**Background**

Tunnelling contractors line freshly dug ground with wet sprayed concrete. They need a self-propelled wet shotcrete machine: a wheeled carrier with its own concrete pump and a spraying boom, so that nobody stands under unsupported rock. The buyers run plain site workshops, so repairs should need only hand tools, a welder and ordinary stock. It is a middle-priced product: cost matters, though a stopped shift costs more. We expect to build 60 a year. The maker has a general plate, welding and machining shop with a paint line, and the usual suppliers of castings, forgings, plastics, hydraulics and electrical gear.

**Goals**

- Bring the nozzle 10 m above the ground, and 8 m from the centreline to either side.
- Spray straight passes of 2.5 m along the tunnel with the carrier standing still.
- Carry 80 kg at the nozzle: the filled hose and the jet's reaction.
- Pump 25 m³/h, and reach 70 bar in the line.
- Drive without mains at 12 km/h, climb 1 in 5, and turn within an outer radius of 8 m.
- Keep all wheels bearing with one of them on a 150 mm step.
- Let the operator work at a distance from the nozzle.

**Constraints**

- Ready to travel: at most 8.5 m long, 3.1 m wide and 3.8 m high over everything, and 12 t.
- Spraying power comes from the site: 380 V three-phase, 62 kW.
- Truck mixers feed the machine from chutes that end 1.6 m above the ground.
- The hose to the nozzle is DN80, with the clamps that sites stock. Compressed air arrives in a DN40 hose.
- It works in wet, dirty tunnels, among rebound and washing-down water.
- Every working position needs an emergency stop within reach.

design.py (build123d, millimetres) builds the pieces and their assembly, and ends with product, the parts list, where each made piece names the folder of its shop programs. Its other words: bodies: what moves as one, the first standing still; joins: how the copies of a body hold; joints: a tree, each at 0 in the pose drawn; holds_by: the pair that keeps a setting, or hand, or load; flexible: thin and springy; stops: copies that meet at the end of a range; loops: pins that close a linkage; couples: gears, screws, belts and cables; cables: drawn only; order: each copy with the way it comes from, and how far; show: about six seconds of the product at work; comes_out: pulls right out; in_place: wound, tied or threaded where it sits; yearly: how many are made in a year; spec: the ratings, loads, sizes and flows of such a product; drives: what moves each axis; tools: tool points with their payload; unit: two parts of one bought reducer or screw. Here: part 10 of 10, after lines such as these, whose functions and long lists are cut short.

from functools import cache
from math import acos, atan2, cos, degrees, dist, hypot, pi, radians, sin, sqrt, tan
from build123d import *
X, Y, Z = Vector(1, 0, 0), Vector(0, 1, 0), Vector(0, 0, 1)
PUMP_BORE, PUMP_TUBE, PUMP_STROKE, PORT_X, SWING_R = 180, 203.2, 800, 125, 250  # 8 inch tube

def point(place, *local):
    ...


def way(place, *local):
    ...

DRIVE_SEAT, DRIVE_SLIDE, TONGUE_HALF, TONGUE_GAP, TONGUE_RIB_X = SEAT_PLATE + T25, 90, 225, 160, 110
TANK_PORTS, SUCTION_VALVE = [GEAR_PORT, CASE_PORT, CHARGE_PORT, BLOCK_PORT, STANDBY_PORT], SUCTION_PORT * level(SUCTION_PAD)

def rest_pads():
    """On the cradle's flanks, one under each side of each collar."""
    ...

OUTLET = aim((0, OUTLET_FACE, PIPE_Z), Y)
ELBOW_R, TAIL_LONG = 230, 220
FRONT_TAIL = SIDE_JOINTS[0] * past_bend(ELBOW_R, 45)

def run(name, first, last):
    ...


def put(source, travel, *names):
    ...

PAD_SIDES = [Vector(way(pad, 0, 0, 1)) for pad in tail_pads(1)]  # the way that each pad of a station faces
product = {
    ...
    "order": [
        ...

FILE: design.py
        put(Z, 290, "@agitator"),
        put(-X, 110, "Agitator stub-1"),
        {"group": "agitator bearing", "steps": [
            {"put": ["Agitator housing-1"]},
            put(X, 60, "Agitator bush-1"),
            put(-X, 30, "Agitator seal-3"),
        ]},
        put(-X, 90, "@agitator bearing"),
        put(X, 110, "Agitator motor-1", "Agitator drive shaft-1"),
        put(-X, 55, "Bolt M12x35-27", "Bolt M12x35-28"),
        {"put": ["Bolt M12x35-29", "Bolt M12x35-30"], "path": [[42, 0, 0], [0, 0, 400]]},
        put(Z, 50, "Bolt M16x35-9", "Bolt M16x35-10"),
        put(-Z, 40, "Gate seal-1"),
        put(X, 260, "Bottom gate-1"),
        put(Z, 40, *run("Grate buffer", 1, 4)),
        put(-Y, 40, "Safety switch-1"),
        put(-Y, 60, "Screw M6x12-9", "Screw M6x12-10"),
        {"group": "grate", "steps": [
            {"put": ["Hopper grate-1"]},
            put(-Z, 20, "Grate vibrator-1"),
            put(-Z, 35, *run("Bolt M8x20", 1, 4)),
        ]},
        put(Z, 150, "@grate"),
        put(Z, 41, *run("Bolt M10x25", 21, 24)),
        {"group": "outlet", "steps": [
            {"put": ["Outlet bearing-1"]},
            put(-Y, 90, "Outlet seal-1"),
            put(-Y, 80, "Outlet bush-1"),
            put(-Y, 40, "Outlet seal-2"),
            put(-Z, 80, "Grease nipple-3"),
        ]},
        put(Y, 90, "@outlet"),
        put(Y, 60, *run("Bolt M16x45", 21, 26)),
        {"group": "rear pipe", "steps": [
            {"put": ["Rear pipe-1"]},
            put(Y, 20, "Pipe collar-1"),
            put(-Y, 20, "Pipe collar-2"),
        ]},
        {"group": "long pipe", "steps": [
            {"put": ["Long pipe-1"]},
            put(Y, 20, "Pipe collar-3"),
            put(-Y, 30, "Pipe collar-4"),
        ]},
        {"group": "front pipe", "steps": [
            {"put": ["Front pipe-1"]},
            put(Y, 20, "Pipe collar-5"),
            put(-Y, 20, "Pipe collar-6"),
        ]},
        {"group": "side line", "steps": [
            {"put": ["Return elbow-1"]},
            put(Z, 130, "@rear pipe"),
            put(Z, 130, "@long pipe"),
            put(Z, 130, "@front pipe"),
            put(Z, 170, "Pipe elbow-1"),
            put((0.48197, -0.70711, -0.51741), 30, "Hose tail-1"),
            put((0.73172, 0, 0.6816), 80, "Clamp half-1"),
            put((-0.73172, 0, -0.6816), 80, "Clamp half-2"),
            put((0.73172, 0, 0.6816), 80, "Clamp half-3"),
            put((-0.73172, 0, -0.6816), 80, "Clamp half-4"),
            put((0.73172, 0, 0.6816), 80, "Clamp half-5"),
            put((-0.73172, 0, -0.6816), 80, "Clamp half-6"),
            put((0.73172, 0, 0.6816), 80, "Clamp half-7"),
            put((-0.73172, 0, -0.6816), 80, "Clamp half-8"),
            put((-0.05153, -0.61237, 0.78889), 80, "Clamp half-9"),
            put((0.05153, 0.61237, -0.78889), 120, "Clamp half-10"),
            put((0.73172, 0, 0.6816), 72, *run("Bolt M12x55", 7, 14)),
            put((-0.05153, -0.61237, 0.78889), 72, "Bolt M12x55-15", "Bolt M12x55-16"),
            put((-0.73172, 0, -0.6816), 40, *run("Nut M12", 1, 8)),
            put((0.05153, 0.61237, -0.78889), 40, "Nut M12-9", "Nut M12-10"),
        ]},
        put(Z, 610, "@side line"),
        put(Z, 200, "Outlet elbow-1"),
        put(Z, 200, "Reducer-1"),
        put(Z, 150, *run("U-bolt", 1, 5)),
        put(-Z, 40, "Nut M12-11", *run("Nut M12", 13, 19)),
        {"put": ["Nut M12-12", "Nut M12-20"], "path": [[0, 0, -40], [-400, 0, 0]]},
        put(Z, 80, "Clamp half-11"),
        put(-Z, 80, "Clamp half-12"),
        put(Z, 72, "Bolt M12x55-17", "Bolt M12x55-18"),
        put(-Z, 40, "Nut M12-21", "Nut M12-22"),
        put(Z, 110, "Wide clamp half-1", "Wide clamp half-3"),
        put(-Z, 110, "Wide clamp half-2", "Wide clamp half-4"),
        put(Z, 75, *run("Bolt M12x55", 19, 22)),
        put(-Z, 35, *run("Nut M12", 23, 26)),
        put(Z, 50, "Pump motor-1"),
        {"put": ["Bolt M20x50-41", "Bolt M20x50-42"], "path": [[0, 0, 72], [-400, 0, 0]]},
        {"put": ["Bolt M20x50-43", "Bolt M20x50-44"], "path": [[0, 0, 72], [280, 0, 0], [0, 0, 400]]},
        put(Z, 570, "Pump stack-1"),
        {"put": ["Bolt M16x35-11", *run("Bolt M16x35", 14, 18)], "path": [[0, 55, 0], [0, 0, 400]]},
        {"put": ["Bolt M16x35-12", "Bolt M16x35-13"], "path": [[0, 150, 0], [-400, 0, 0]]},
        put(Z, 20, "Diesel power pack-1"),
        {"put": [*run("Bolt M16x45", 27, 30)], "path": [[0, 0, 60], [400, 0, 0]]},
        put(Z, 20, "Oil cooler-1"),
        put(Z, 340, "Return filter-1"),
        put(Z, 20, "Cleaning cover-1"),
        put(X, 60, "Ball valve-2"),
        put(-X, 40, "Suction valve-1"),
        put(-X, 50, *run("Bolt M16x45", 31, 34)),
        *[put(way(port, 0, 0, 1), 30, f"Ball valve-{k}") for k, port in enumerate(TANK_PORTS, 3)],
        put(Z, 35, *run("Bolt M8x20", 5, 18)),
        put(Z, 20, "Dosing pump-1"),
        put(Z, 20, "Wash pump-1"),
        put(Z, 20, "Battery-1"),
        put(Z, 20, "Grease pump-1"),
        put(Z, 20, "Fuel tank-1"),
        put(Z, 30, "Pump valve block-1"),
        put(Z, 20, "Accumulator-1"),
        put(X, 400, "Brake valve block-1"),
        {"put": [*run("Bolt M8x20", 47, 50)], "path": [[0, 0, 300], [400, 0, 0]]},
        {"put": ["Seat-1"], "path": [[0, -120, 0], [0, 0, 50], [960, 0, 0]]},
        {"put": ["Steering column-1"], "path": [[0, 80, 0], [900, 0, 0]]},
        {"put": ["Pedal unit-1"], "path": [[0, 300, 0], [0, 0, 50], [600, 0, 0]]},
        put(Z, 35, *run("Bolt M8x20", 19, 22), *run("Bolt M8x20", 27, 34), *run("Bolt M8x20", 51, 62)),
        {"put": ["Bolt M8x20-23", "Bolt M8x20-24"], "path": [[0, 0, 66], [-400, 0, 0]]},
        {"put": ["Bolt M8x20-25"], "path": [[0, 0, 35], [0, -100, 0], [0, 0, 400]]},
        {"put": ["Bolt M8x20-26"], "path": [[0, 0, 35], [0, 50, 0], [0, 0, 400]]},
        {"put": [*run("Bolt M8x20", 35, 38), "Bolt M8x20-40", "Bolt M8x20-42"], "path": [[0, 0, 35], [400, 0, 0]]},
        {"put": ["Bolt M8x20-39", "Bolt M8x20-41"], "path": [[0, 0, 35], [0, 360, 0], [400, 0, 0]]},
        {"put": ["Bolt M8x20-43", "Bolt M8x20-45"], "path": [[0, 0, 35], [0, 700, 0], [400, 0, 0]]},
        {"put": ["Bolt M8x20-44", "Bolt M8x20-46"], "path": [[0, 0, 35], [0, 100, 0], [400, 0, 0]]},
        {"group": "cabinet", "steps": [
            {"put": ["Cabinet shell-1"]},
            put(Z, 800, "Cabinet side-1", "Cabinet side-2"),
            put(-X, 30, "Cabinet frame-1"),
            put(Z, 670, "Earth stud-2"),
            put(Z, 630, "Earth stud-3"),
            put(Z, 590, "Earth stud-4"),
            {"put": ["Earth stud-5"], "path": [[0, 0, 40], [530, 0, 0]]},
            {"put": ["Entry plate-1"], "in_place": "opened"},
            put(-X, 20, "Isolator-1"),
            put(-X, 20, "Breaker-1"),
            {"put": ["Motor starter-1"], "path": [[-20, 0, 0], [0, -30, 0], [-500, 0, 0]]},
            put(-X, 20, "Power supply-1"),
            put(-X, 20, "Controller-1"),
            put(-X, 20, "Safety relay-1"),
            put(-X, 20, "Radio receiver-1"),
            put(-X, 20, "Terminal strip-1"),
            put(-X, 22, *run("Screw M6x12", 11, 26)),
            put(-X, 30, *run("Board spacer", 1, 6)),
            put(-X, 20, "Valve driver board-1"),
            put(-X, 20, *run("Screw M4x8", 1, 6)),
        ]},
        {"put": ["@cabinet"], "path": [[80, 0, 0], [0, 0, 1260]]},
        {"put": [*run("Bolt M8x16", 5, 8)], "path": [[0, 0, 150], [-400, 0, 0]]},
        put(Z, 70, "Stop button-1", "Selector switch-1", "Selector switch-2"),
        put(Y, 70, "Stop button-2", "Stop button-3", "Stop button-6"),
        put(X, 70, "Stop button-4"),
        put(Y, 60, "Wash coupling-1"),
        {"put": ["Button nut-1"], "path": [[0, 0, -577], [0, 700, 0], [400, 0, 0]]},
        {"put": ["Button nut-6", "Button nut-7"], "path": [[0, 0, -100], [0, 200, 0], [0, 0, 300], [900, 0, 0]]},
        {"put": ["Button nut-2"], "path": [[0, -200, 0], [-400, 0, 0]]},
        {"put": ["Button nut-4"], "path": [[-70, 0, 0], [0, 500, 0], [400, 0, 0]]},
        {"put": ["Button nut-3"], "path": [[0, -40, 0], [0, 0, 330]]},
        {"put": ["Button nut-5", "Button nut-12"], "path": [[0, -40, 0], [0, 0, 330]]},
        {"put": ["Deck trim-1"], "in_place": "opened"},
        {"put": ["Deck trim-2"], "in_place": "opened"},
        {"put": ["Deck trim-3"], "in_place": "opened"},
        {"put": ["Deck trim-4"], "in_place": "opened"},
        {"put": ["Deck trim-5"], "in_place": "opened"},
        {"put": ["Deck trim-6"], "in_place": "opened"},
        {"put": ["Deck trim-7"], "in_place": "opened"},
        {"put": ["Deck trim-8"], "in_place": "opened"},
        {"put": ["Deck trim-9"], "in_place": "opened"},
        {"put": ["Wall trim-1"], "in_place": "opened"},
        {"put": ["Wall trim-2"], "in_place": "opened"},
        {"put": ["Wall trim-3"], "in_place": "opened"},
        {"group": "cabinet cover", "steps": [
            {"put": ["Cabinet cover-1"]},
            put(Z, 610, "Earth stud-6"),
            put(X, 40, "Cover gasket-1"),
            put(-X, 60, "Isolator handle-1", "Operator panel-1", "Stop button-5"),
            put(X, 60, "Button nut-8", "Button nut-9", "Button nut-11"),
        ]},
        {"put": ["@cabinet cover"], "path": [[-60, 0, 0], [0, 0, 21], [-500, 0, 0]]},
        {"put": [*run("Screw M6x12", 27, 29)], "path": [[-60, 0, 0], [0, -150, 0], [-400, 0, 0]]},
        {"put": [*run("Screw M6x12", 30, 34)], "path": [[-60, 0, 0], [0, 150, 0], [-400, 0, 0]]},
        {"group": "cabinet door", "steps": [
            {"put": ["Cabinet door-1"]},
            put(Z, 110, "Door rib-1"),
            put(Z, 320, "Stay lug-1"),
            put(X, 20, "Weld nut M6-39", "Weld nut M6-40"),
        ]},
        put(-X, 80, "@cabinet door"),
        {"group": "louvred door", "steps": [
            {"put": ["Louvred door-1"]},
            put(Z, 550, "Door louvre-1"),
            put(Z, 490, "Door louvre-2"),
            put(Z, 430, "Door louvre-3"),
            put(Z, 380, "Door louvre-4"),
            put(Z, 320, "Door louvre-5"),
            put(Z, 260, "Door louvre-6"),
            put(Z, 200, "Door louvre-7"),
            put(Z, 110, "Door rib-2"),
            put(Z, 320, "Stay lug-2"),
            put(X, 20, "Weld nut M6-41", "Weld nut M6-42"),
        ]},
        put(-X, 80, "@louvred door"),
        {"put": ["Ball stud-1", "Ball stud-2", "Stay barrel-1", "Stay rod-1"], "path": [[0, -25, 0], [290, 0, 0], [0, 0, 1300]]},
        {"put": ["Ball stud-3", "Ball stud-4", "Stay barrel-2", "Stay rod-2"], "path": [[0, -25, 0], [290, 0, 0], [0, 0, 1300]]},
        {"group": "cabinet bay lid", "steps": [
            {"put": ["Cabinet bay lid-1"]},
            put(Z, 60, "Aerial-1"),
            put(-Z, 60, "Button nut-10"),
        ]},
        put(Z, 80, "@cabinet bay lid"),
        put(Z, 20, "Motor bay lid-1"),
        put(Z, 25, *run("Screw M6x12", 35, 46)),
        {"put": ["Paddle latch-1", "Latch bolt-1"], "path": [[0, -14, 0], [-60, 0, 0]]},
        {"put": ["Paddle latch-2", "Latch bolt-2"], "path": [[0, 14, 0], [-60, 0, 0]]},
        {"put": ["Paddle latch-3", "Latch bolt-3"], "path": [[0, -14, 0], [-60, 0, 0]]},
        {"put": ["Paddle latch-4", "Latch bolt-4"], "path": [[0, 14, 0], [-60, 0, 0]]},
        {"put": ["Paddle latch-5", "Latch bolt-5"], "path": [[0, -14, 0], [60, 0, 0]]},
        {"put": ["Paddle latch-6", "Latch bolt-6"], "path": [[0, 14, 0], [60, 0, 0]]},
        {"put": ["Paddle latch-7", "Latch bolt-7"], "path": [[0, -14, 0], [60, 0, 0]]},
        {"put": ["Paddle latch-8", "Latch bolt-8"], "path": [[0, 14, 0], [60, 0, 0]]},
        {"put": ["Paddle latch-9", "Latch bolt-9"], "path": [[0, 0, 14], [-60, 0, 0]]},
        {"put": ["Paddle latch-10", "Latch bolt-10"], "path": [[0, 0, 14], [-60, 0, 0]]},
        {"put": ["Paddle latch-11", "Latch bolt-11"], "path": [[-14, 0, 0], [0, -60, 0]]},
        put(-X, 22, *run("Screw M6x12", 47, 54), *run("Screw M6x12", 63, 66)),
        put(X, 22, *run("Screw M6x12", 55, 62)),
        put(-Y, 22, "Screw M6x12-67", "Screw M6x12-68"),
        {"group": "canopy", "steps": [
            {"put": ["Canopy roof-1"]},
            put(-X, 80, "Canopy rib-1"),
            put(X, 1430, "Canopy rib-2"),
            put(X, 370, "Canopy rib-3"),
            put(-Z, 80, "Canopy rib-4"),
            put(X, 80, "Canopy rib-5"),
            put(-Z, 30, *run("Canopy post", 1, 4)),
            put(-Z, 20, *run("Tab plate", 5, 8)),
        ]},
        put(Z, 1760, "@canopy"),
        {"group": "cradle", "steps": [
            {"put": ["Rest cradle-1"]},
            put(-Z, 120, "Rest rib-1", "Rest rib-2"),
            put(Z, 100, *run("Slide pad", 1, 4)),
            *[put(way(pad, 0, 0, 1), 26, *run("Countersunk M6x16", 3 * k - 2, 3 * k)) for k, pad in enumerate(rest_pads(), 1)],
        ]},
        put(Z, 120, "@cradle"),
        put(-Y, 40, "Bolt M10x25-1", "Bolt M10x25-2"),
        put(Y, 40, "Bolt M10x25-3", "Bolt M10x25-4"),
        {"put": ["Bolt M8x16-9", "Bolt M8x16-11", "Bolt M8x16-12"], "path": [[0, 0, 400], [0, 400, 0]]},
        {"put": ["Bolt M8x16-10"], "path": [[0, 0, 31], [-400, 0, 0]]},
        {"put": ["Bolt M8x16-13"], "path": [[0, 0, 31], [400, 0, 0]]},
        {"put": [*run("Bolt M8x16", 14, 16)], "path": [[0, 0, 31], [0, -100, 0], [400, 0, 0]]},
        {"group": "reel", "steps": [
            {"put": ["Reel back disc-1"]},
            put(Z, 580, "Reel drum-1"),
            put(Z, 260, "Reel spoke-1"),
            put(Z, 140, *run("Reel spoke", 2, 4)),
            put(-Y, 80, "Reel spoke-5"),
            put((0, -0.70711, -0.70711), 80, "Reel spoke-6"),
            put(-Z, 80, "Reel spoke-7"),
            put((0, 0.70711, -0.70711), 80, "Reel spoke-8"),
            put(Z, 260, "Reel spoke-9"),
            put(Z, 140, *run("Reel spoke", 10, 12)),
            put(-Y, 80, "Reel spoke-13"),
            put((0, -0.70711, -0.70711), 80, "Reel spoke-14"),
            put(-Z, 80, "Reel spoke-15"),
            put((0, 0.70711, -0.70711), 80, "Reel spoke-16"),
            put(X, 440, "Reel rim-1"),
            put(X, 70, "Reel rim-2"),
            {"put": ["Mains cable-1"], "in_place": "wound"},
            put(Z, 440, "Reel drive-1", "Reel hub-1"),
            {"put": [*run("Bolt M10x25", 25, 28)], "path": [[38, 0, 0], [0, 0, 400]]},
            {"put": ["Bolt M10x25-29", "Bolt M10x25-30"], "path": [[38, 0, 0], [0, -400, 0]]},
            put(-X, 40, "Reel disc-1"),
            put(-X, 20, "Reel handle-1"),
            put(-X, 25, *run("Screw M6x12", 69, 76)),
        ]},
        put(-X, 260, "@reel"),
        {"put": ["Bolt M12x35-31", "Bolt M12x35-32", "Bolt M12x35-34"], "path": [[0, 0, 47], [0, 400, 0]]},
        {"put": ["Bolt M12x35-33"], "path": [[0, 0, 47], [0, -430, 0], [400, 0, 0]]},
        {"group": "grille", "steps": [
            {"put": ["Grille frame-1"]},
            put(-Y, 30, *run("Grille slat", 1, 5)),
        ]},
        put(-Z, 590, "@grille"),
        put(-Y, 25, *run("Screw M6x12", 77, 80)),
        put(Z, 100, "Air elbow-1"),
        put(-Z, 20, "Air coupling-1"),
        put(-Z, 20, "Air return pipe-1"),
        put(-Z, 20, "Air elbow-2"),
        put(-X, 20, "Air return pipe-2"),
        put(-X, 20, "Air elbow-3"),
        put(-X, 80, "Air coupling-2"),
        put(Z, 90, "Air valve-1"),
        put(-Y, 40, "Air gauge-1"),
        put(-Z, 180, "Head lamp-1", "Head lamp-2"),
        put(Z, 31, "Bolt M8x16-17", "Bolt M8x16-18"),
        put(Z, 90, "Mirror arm-1", "Mirror arm-2"),
        put(-Y, 31, "Bolt M8x16-19", "Bolt M8x16-20"),
        put(Z, 80, "Mirror-1", "Mirror-2"),
        put(Z, 140, "Water tank-1", "Water tank cap-1"),
        put(Z, 100, "Accelerator tank-1", "Accelerator tank cap-1"),
        put(Z, 230, "Slew inner ring-1", "Slew gear ring-1"),
        put(Z, 120, *run("Bolt M16x100", 1, 24)),
        {"group": "slew drive", "steps": [
            {"put": ["Drive plate-1"]},
            put(Z, 480, "Slew drive-1", "Slew pinion-1"),
            put(Z, 60, *run("Bolt M16x45", 35, 46)),
        ]},
        {"put": ["@slew drive"], "path": [[0, DRIVE_SLIDE, 0], [0, 0, 700]]},
        put(Z, 70, *run("Bolt M20x50", 45, 50)),
        put(Z, 150, "Ring guard-1"),
        put(Z, 250, "Ring guard-2"),
        put((-0.08716, -0.99619, 0), 26, "Screw M6x12-81", "Screw M6x12-82"),
        {"put": ["Screw M6x12-83", "Screw M6x12-84"], "path": [[-18.38, 18.38, 0], [0, 0, 400]]},
        put((0.08716, -0.99619, 0), 26, "Screw M6x12-85", "Screw M6x12-86"),
        {"put": ["Screw M6x12-87", "Screw M6x12-88"], "path": [[18.38, 18.38, 0], [0, 0, 400]]},
        put(Z, 300, "Pinion guard-1"),
        put(Y, 26, "Screw M6x12-89", "Screw M6x12-90"),
        put(Z, 90, "Safety switch-2"),
        put(-Y, 53, "Screw M6x12-91", "Screw M6x12-92"),
        {"group": "turret", "steps": [
            {"put": ["Turret base-1"]},
            put(Z, 20, "Turret side-1", "Turret side-2"),
            put(Z, 1170, "Turret back-1"),
            put(Z, 1140, "Turret front-1"),
            put(Z, 1170, *run("Buttress gusset", 1, 4)),
            put(Z, 1240, "Buttress-1", "Buttress-2"),
            put(-X, 40, "Shoulder boss-1"),
            put(X, 40, "Shoulder boss-2"),
            put(Z, 670, "Lift lug-1", "Lift lug-2"),
            put(Z, 20, "Slew flag-1", "Slew flag-2"),
            put(-Z, 20, "Slew dog-1"),
            put(Z, 310, "Shelf bracket-1", "Shelf bracket-2"),
            put(Z, 20, "Valve shelf-1"),
        ]},
        put(Z, 140, "@turret"),
        put(Z, 80, *run("Bolt M16x60", 1, 16), *run("Bolt M16x60", 21, 24)),
        {"put": [*run("Bolt M16x60", 17, 20)], "path": [[0, 0, 80], [0, -400, 0]]},
        put(Z, 90, "Valve bank-1"),
        put(Z, 90, *run("Valve fitting", 1, 18)),
        put(Z, 35, *run("Bolt M8x20", 63, 66)),
        put((0, -0.99255, 0.12187), 30, "Junction box-1"),
        put((0, -0.99255, 0.12187), 29, "Screw M6x12-93", "Screw M6x12-94"),
        put(Z, 170, "Lift barrel-1", "Lift rod-1"),
        put(Z, 510, "Holding valve-1"),
        put(-X, 65, *run("Bolt M8x20", 67, 70)),
        put(X, 260, "Link pin-1"),
        put(Z, 80, "Circlip 60-1", "Circlip 60-2"),
        {"group": "boom", "steps": [
            {"put": ["Boom hub-1"]},
            put(-X, 40, "Boom side-1"),
            put(X, 40, "Boom side-2"),
            put(Z, 200, "Nose plate-1", "Nose plate-2"),
            put(-Z, 410, "Boom belly-1"),
            put(Z, 350, "Boom top-1"),
            put(Z, 70, "Nose cover-1"),
            put(-X, 30, "Boom doubler-1"),
            put(X, 30, "Boom doubler-2"),
            put(Y, 580, "Fold cheek-1", "Fold cheek-2"),
            put(-X, 110, "Cylinder boss-1"),
            put(X, 100, "Cylinder boss-2"),
            put(-X, 120, "Cylinder boss-3"),
            put(X, 120, "Cylinder boss-4"),
            {"put": ["Stay block-6"], "path": [[0, 79.32, 10.44], [0, 67.87, -515.55]]},
            {"put": ["Stay block-7"], "path": [[0, 79.32, 10.44], [0, 67.87, -515.55]]},
            put(-X, 40, "Nose boss-1"),
            put(X, 40, "Nose boss-2"),
            put(-X, 40, "Nose boss-3"),
            put(X, 40, "Nose boss-4"),
            put(Z, 30, *run("Oil pipe clamp", 1, 3)),
            put((0, 0.99144, 0.13053), 1890, "Oil pipe-1"),
            put((0, 0.99144, 0.13053), 1890, "Oil pipe-2", "Oil pipe-3"),
            put((0, 0.99144, 0.13053), 1880, "Oil pipe-4", "Oil pipe-5"),
            put((0, 0.99144, 0.13053), 1890, "Oil pipe-6", "Oil pipe-7"),
            put((0, 0.99144, 0.13053), 1890, "Oil pipe-8", "Oil pipe-9"),
            put((0, 0.99144, 0.13053), 1890, "Oil pipe-10", "Oil pipe-11"),
            put((0, 0.99144, 0.13053), 1890, "Oil pipe-12"),
            put(X, 30, "Boom pipe bracket-1", "Boom pipe bracket-2"),
            put(-X, 90, "Shoulder bush-1"),
            {"put": ["Shoulder bush-2"], "path": [[80, 0, 0], [0, 0, 510]]},
            put((0, 0.13053, -0.99144), 30, "Grease nipple-4"),
        ]},
        put(Z, 360, "@boom"),
        put(-X, 400, "Shoulder pin-1"),
        put(Z, 210, "Shoulder keeper-1"),
        put(-X, 41, "Bolt M10x25-31", "Bolt M10x25-32"),
        put(-X, 350, "Boom pin-1"),
        put((0, -0.13053, 0.99144), 120, "Pin keeper-1"),
        put(-X, 35, "Bolt M8x20-71", "Bolt M8x20-72"),
        {"group": "inner", "steps": [
            {"put": ["Inner half-1"]},
            put(Z, 20, "Inner half-2"),
            put(Z, 280, "Tip flange-1"),
            put(Z, 20, "Hose bulkhead-1"),
            *[put(outward, 20, f"Slide pad-{k}") for k, outward in enumerate(PAD_SIDES, 5)],
            *[put(outward, 26, *run("Countersunk M6x16", 3 * k - 2, 3 * k)) for k, outward in enumerate(PAD_SIDES, 5)],
        ]},
        *[{"group": f"mouth pad {k}", "steps": [{"put": [f"Slide pad-{20 + k}"]}, put(-outward, 40, *run("Pad insert", 2 * k - 1, 2 * k))]} for k, outward in enumerate(2 * PAD_SIDES, 1)],
        {"group": "barrel guide", "steps": [{"put": ["Barrel guide-1"]}, put(-Y, 40, "Pad insert-33", "Pad insert-34")]},
        {"group": "twin cylinder", "steps": [
            {"put": ["Twin barrel-1", "Heel rod-1", "Tip rod-1"]},
            {"put": ["@barrel guide"], "path": [[0, 60, 0], [0, 0, -250]]},
            {"put": ["Bolt M8x20-73", "Bolt M8x20-74"], "path": [[0, -40, 0], [0, 0, -200]]},
        ]},
        {"group": "middle", "steps": [
            {"put": ["Middle half-1"]},
            put(Z, 20, "Middle half-2"),
            put(Z, 290, "Middle tail-1"),
            put(Z, 160, "Middle tail-2"),
            put(Y, 200, "Middle collar-1"),
            put(Y, 40, "Middle collar-2"),
            put(Z, 190, "Hose lug-1"),
            *[put(outward, 20, f"Slide pad-{k}") for k, outward in enumerate(PAD_SIDES, 13)],
            *[put(outward, 26, *run("Countersunk M6x16", 3 * k - 2, 3 * k)) for k, outward in enumerate(PAD_SIDES, 13)],
            put(Y, 2350, "@inner"),
            *[{"put": [f"@mouth pad {k}"], "path": [[0, 150, 0], list(240 * outward)]} for k, outward in enumerate(PAD_SIDES, 1)],
            *[put(outward, 31, *run("Bolt M8x16", 2 * k + 19, 2 * k + 20)) for k, outward in enumerate(PAD_SIDES, 1)],
            put(-Y, 2740, "@twin cylinder"),
            put(-X, 160, "Tip pin-1"),
            put(Z, 80, "Circlip 30-11"),
            put(-X, 36, *run("Bolt M10x25", 33, 36)),
            put(X, 36, *run("Bolt M10x25", 37, 40)),
        ]},
        {"group": "forearm", "steps": [
            {"put": ["Outer half-1"]},
            put(Z, 20, "Outer half-2"),
            put(Y, 200, "Outer collar-1"),
            put(Y, 40, "Outer collar-2"),
            put(-Y, 1180, "Saddle plate-1"),
            put(-Z, 240, "Saddle plate-2"),
            put(Z, 80, "Hose lug-2"),
            put(-Z, 20, "Saddle floor-1"),
            put(Z, 310, "Saddle far end-1"),
            put(Z, 150, "Saddle near end-1"),
            put(Z, 70, "Saddle top-1"),
            put(Z, 320, "Knuckle cheek-1", "Knuckle cheek-2"),
            put(X, 250, "Pivot hub-1"),
            put(Z, 140, "Forearm doubler-1"),
            put(-X, 140, "Heel plate-1"),
            put(Z, 20, "Tray bearer-1", "Tray bearer-2"),
            put(Z, 20, "Hose tray-1"),
            put(Z, 20, "Lamp post-1"),
            put(Z, 60, "Lamp bar-1"),
            put(Z, 20, "Lamp stand-1"),
            {"put": ["Pin bush-1"], "path": [[-67, 0, 0], [0, 0, 350]]},
            put(X, 80, "Pin bush-2"),
            {"put": ["Grease nipple-5"], "path": [[0, 19.83, 2.61], [0, 0, 270]]},
            put(Y, 2180, "@middle"),
            put(-X, 240, "Jack pin-5"),
            put(Z, 80, "Circlip 30-12"),
            *[{"put": [f"@mouth pad {k}"], "path": [[0, 150, 0], [330 * outward.X, 0, 0]]} for k, outward in enumerate(PAD_SIDES, 9)],
            *[put(outward, 31, *run("Bolt M8x16", 2 * k + 19, 2 * k + 20)) for k, outward in enumerate(PAD_SIDES, 9)],
            put(Z, 20, *run("Work lamp", 1, 3)),
            {"put": [*run("Bolt M8x20", 75, 77)], "path": [[0, 0, -35], [0, 400, 0]]},
        ]},
        {"group": "rocker", "steps": [
            {"put": ["Pivot hub-2"]},
            put(X, 250, "Rocker arm-1"),
            put(X, 50, "Rocker arm-2"),
            put(-X, 80, "Pin bush-3"),
            put(X, 80, "Pin bush-4"),
            put((0, 0.99144, 0.13053), 30, "Grease nipple-6"),
        ]},
        put(Y, 540, "@rocker"),
        put(Z, 410, "@forearm"),
        {"group": "link", "steps": [
            {"put": ["Link web-1"]},
            put(Z, 160, "Link plate-1", "Link plate-2"),
            put(-X, 50, "Link bush-1"),
            put(X, 50, "Link bush-2"),
            put(-X, 50, "Link bush-3"),
            put(X, 50, "Link bush-4"),
            put((0, 0.34314, -0.93928), 30, *run("Grease nipple", 7, 10)),
        ]},
        {"put": ["@link"], "path": [[0, -563.57, -205.89], [430, 0, 0]]},
        {"put": ["Elbow barrel-1", "Elbow rod-1"], "path": [[0, 0, -150], [-460, 0, 0]]},
        put(X, 370, "Boom pin-2", "Boom pin-3"),
        put(-X, 350, "Boom pin-4"),
        put(-Y, 60, "Pin keeper-2"),
        put((0, -0.13053, 0.99144), 120, "Pin keeper-3", "Pin keeper-4"),
        {"put": [*run("Bolt M8x20", 78, 81)], "path": [[-35, 0, 0], [0, 0, 400]]},
        put(-X, 35, "Bolt M8x20-82", "Bolt M8x20-83"),
        put(X, 260, "Link pin-2"),
        put(X, 260, "Link pin-3"),
        put((0, -0.13053, 0.99144), 80, "Circlip 60-3", "Circlip 60-4"),
        put((0, -0.13053, 0.99144), 80, "Circlip 60-5", "Circlip 60-6"),
        {"group": "boom pipe", "steps": [
            {"put": ["Boom pipe-1"]},
            put((0, -0.99144, -0.13053), 30, "Pipe collar-7"),
            put((0, 0.99144, 0.13053), 30, "Pipe collar-8"),
        ]},
        put((0, -0.13053, 0.99144), 400, "@boom pipe"),
        put((0, -0.13053, 0.99144), 400, "U-bolt-6", "U-bolt-7"),
        put((0, 0.13053, -0.99144), 40, *run("Nut M12", 27, 30)),
        put((0, -0.99144, -0.13053), 30, "Boom elbow-1"),
        put(-Y, 130, "Hose tail-2"),
        put(Z, 130, "Hose tail-3"),
        put((0, -0.13053, 0.99144), 80, "Clamp half-13"),
        {"put": ["Clamp half-14"], "path": [[0, 5.22, -39.66], [0, 820, 0]]},
        put((0, -0.9763, 0.21644), 80, "Clamp half-15"),
        {"put": ["Clamp half-16"], "path": [[0, 78.1, -17.32], [-410, 0, 0]]},
        put((0, -0.13053, 0.99144), 80, "Clamp half-17"),
        {"put": ["Clamp half-18"], "path": [[0, 5.22, -39.66], [0, 456.06, 60.04]]},
        put((0, -0.13053, 0.99144), 72, "Bolt M12x55-23", "Bolt M12x55-24", "Bolt M12x55-27", "Bolt M12x55-28"),
        put((0, -0.9763, 0.21644), 72, "Bolt M12x55-25", "Bolt M12x55-26"),
        {"put": ["Nut M12-31", "Nut M12-32"], "path": [[0, 5.22, -39.66], [0, -400, 0]]},
        {"put": ["Nut M12-33", "Nut M12-34"], "path": [[0, 39.05, -8.66], [0, 0, 400]]},
        {"put": ["Nut M12-35", "Nut M12-36"], "path": [[0, 5.22, -39.66], [0, 400, 0]]},
        put(Z, 270, "Roll actuator-1", "Roll flange-1"),
        {"put": ["Bolt M12x35-35", "Bolt M12x35-37", "Bolt M12x35-38"], "path": [[0, 47, 0], [-400, 0, 0]]},
        {"put": ["Bolt M12x35-36"], "path": [[0, 47, 0], [0, 0, 400]]},
        put(Z, 240, "Swing actuator-1", "Swing flange-1"),
        put(Y, 46, *run("Bolt M10x25", 41, 44)),
        {"group": "head bracket", "steps": [
            {"put": ["Head plate-1"]},
            put((0.86603, -0.5, 0), 350, "Motor lug-1"),
            put((0.86603, -0.5, 0), 50, "Gimbal lug-1"),
        ]},
        put(Y, 230, "@head bracket"),
        {"put": [*run("Bolt M10x25", 45, 48)], "path": [[0, 0, -46], [0, 400, 0]]},
        {"put": ["Brush motor-1", "Brush shaft-1"], "path": [[17.32, -10, 0], [310, 0, 0]]},
        put((0.86603, -0.5, 0), 41, "Bolt M12x35-39", "Bolt M12x35-40"),
        put((-0.86603, 0.5, 0), 50, "Eccentric-1"),
        put((0.5, 0.86603, 0), 40, "Bolt M8x20-84"),
        {"group": "holder", "steps": [
            {"put": ["Nozzle pipe-1"]},
            put((0.86322, -0.49838, 0.08038), 320, "Front leg-1"),
            put((0.86322, -0.49838, 0.08038), 60, "Rear leg-1"),
            put((-0.86322, 0.49838, -0.08038), 30, "Mixing body-1"),
            put((-0.5, -0.86603, 0), 30, "Air tail-1"),
            put(Z, 300, "Inlet elbow-1"),
            put((-0.86322, 0.49838, -0.08038), 120, "Injection ring-1"),
            put((-0.86322, 0.49838, -0.08038), 50, "Nozzle-1"),
            put((-0.5, -0.86603, 0), 80, "Nozzle clamp half-1"),
            put((0.5, 0.86603, 0), 80, "Nozzle clamp half-2"),
            put((-0.5, -0.86603, 0), 72, "Bolt M12x55-29", "Bolt M12x55-30"),
            put((0.5, 0.86603, 0), 40, "Nut M12-37", "Nut M12-38"),
            put((0.06961, -0.04019, -0.99676), 30, "Check valve-1"),
            put((-0.86322, 0.49838, -0.08038), 40, "Ball seat-1", "Ball-1"),
            put(Z, 80, "Holder yoke-1", "Gimbal cross-1", "Holder yoke-2"),
            {"put": ["Yoke pin-1"], "path": [[-34.53, 19.94, -3.22], [0, 0, 260]]},
            {"put": ["Yoke pin-2"], "path": [[-34.53, 19.94, -3.22], [0, 0, 260]]},
            {"put": ["Bolt M16x35-19"], "path": [[-47.48, 27.41, -4.42], [0, 0, 400]]},
        ]},
        put(Y, 300, "@holder"),
        put(Z, 110, "Ball spacer-1"),
        put((0.86603, -0.5, 0), 50, "Yoke pin-3", "Yoke pin-4"),
        put((0.86603, -0.5, 0), 55, "Bolt M16x35-20"),
        put((-0.86603, 0.5, 0), 57, "Bolt M12x45-7"),
        {"put": ["Tarpaulin-1"], "in_place": "tied"},
    ],
    "show": [
        {"move": {**{f"outrigger {k}": 300 for k in (1, 2, 3, 4)}, "shoulder": 30}, "seconds": 1},
        {"move": {"slew": -180, "shoulder": 42, "elbow": -10, "head swing": -60}, "seconds": 1.8},
        {"move": {"first stage": 1100, "second stage": 1300, "elbow": 5, "head roll": -60, "head swing": 30}, "seconds": 1.2},
        {"move": {"slew": -205, "head roll": -130, "brushing": 720, "near piston": PUMP_STROKE, "far piston": -PUMP_STROKE, "agitator": 180}, "seconds": 1.2, "steady": True},
        {"move": {"s-tube": 60}, "seconds": 0.2},
        {"move": {"slew": -155, "head roll": -50, "brushing": 1440, "near piston": 0, "far piston": 0, "agitator": 360}, "seconds": 1.2, "steady": True},
    ],
    "spec": {
        "grams": 10000000,
        "volts": 380,
        "watts": 62000,
        "flows": [{"of": "concrete", "bar": 70, "in": point(OUTLET, 0, 0, 30), "out": point(FRONT_TAIL, 0, 0, TAIL_LONG - 20), "bore": 75}],
    },
}
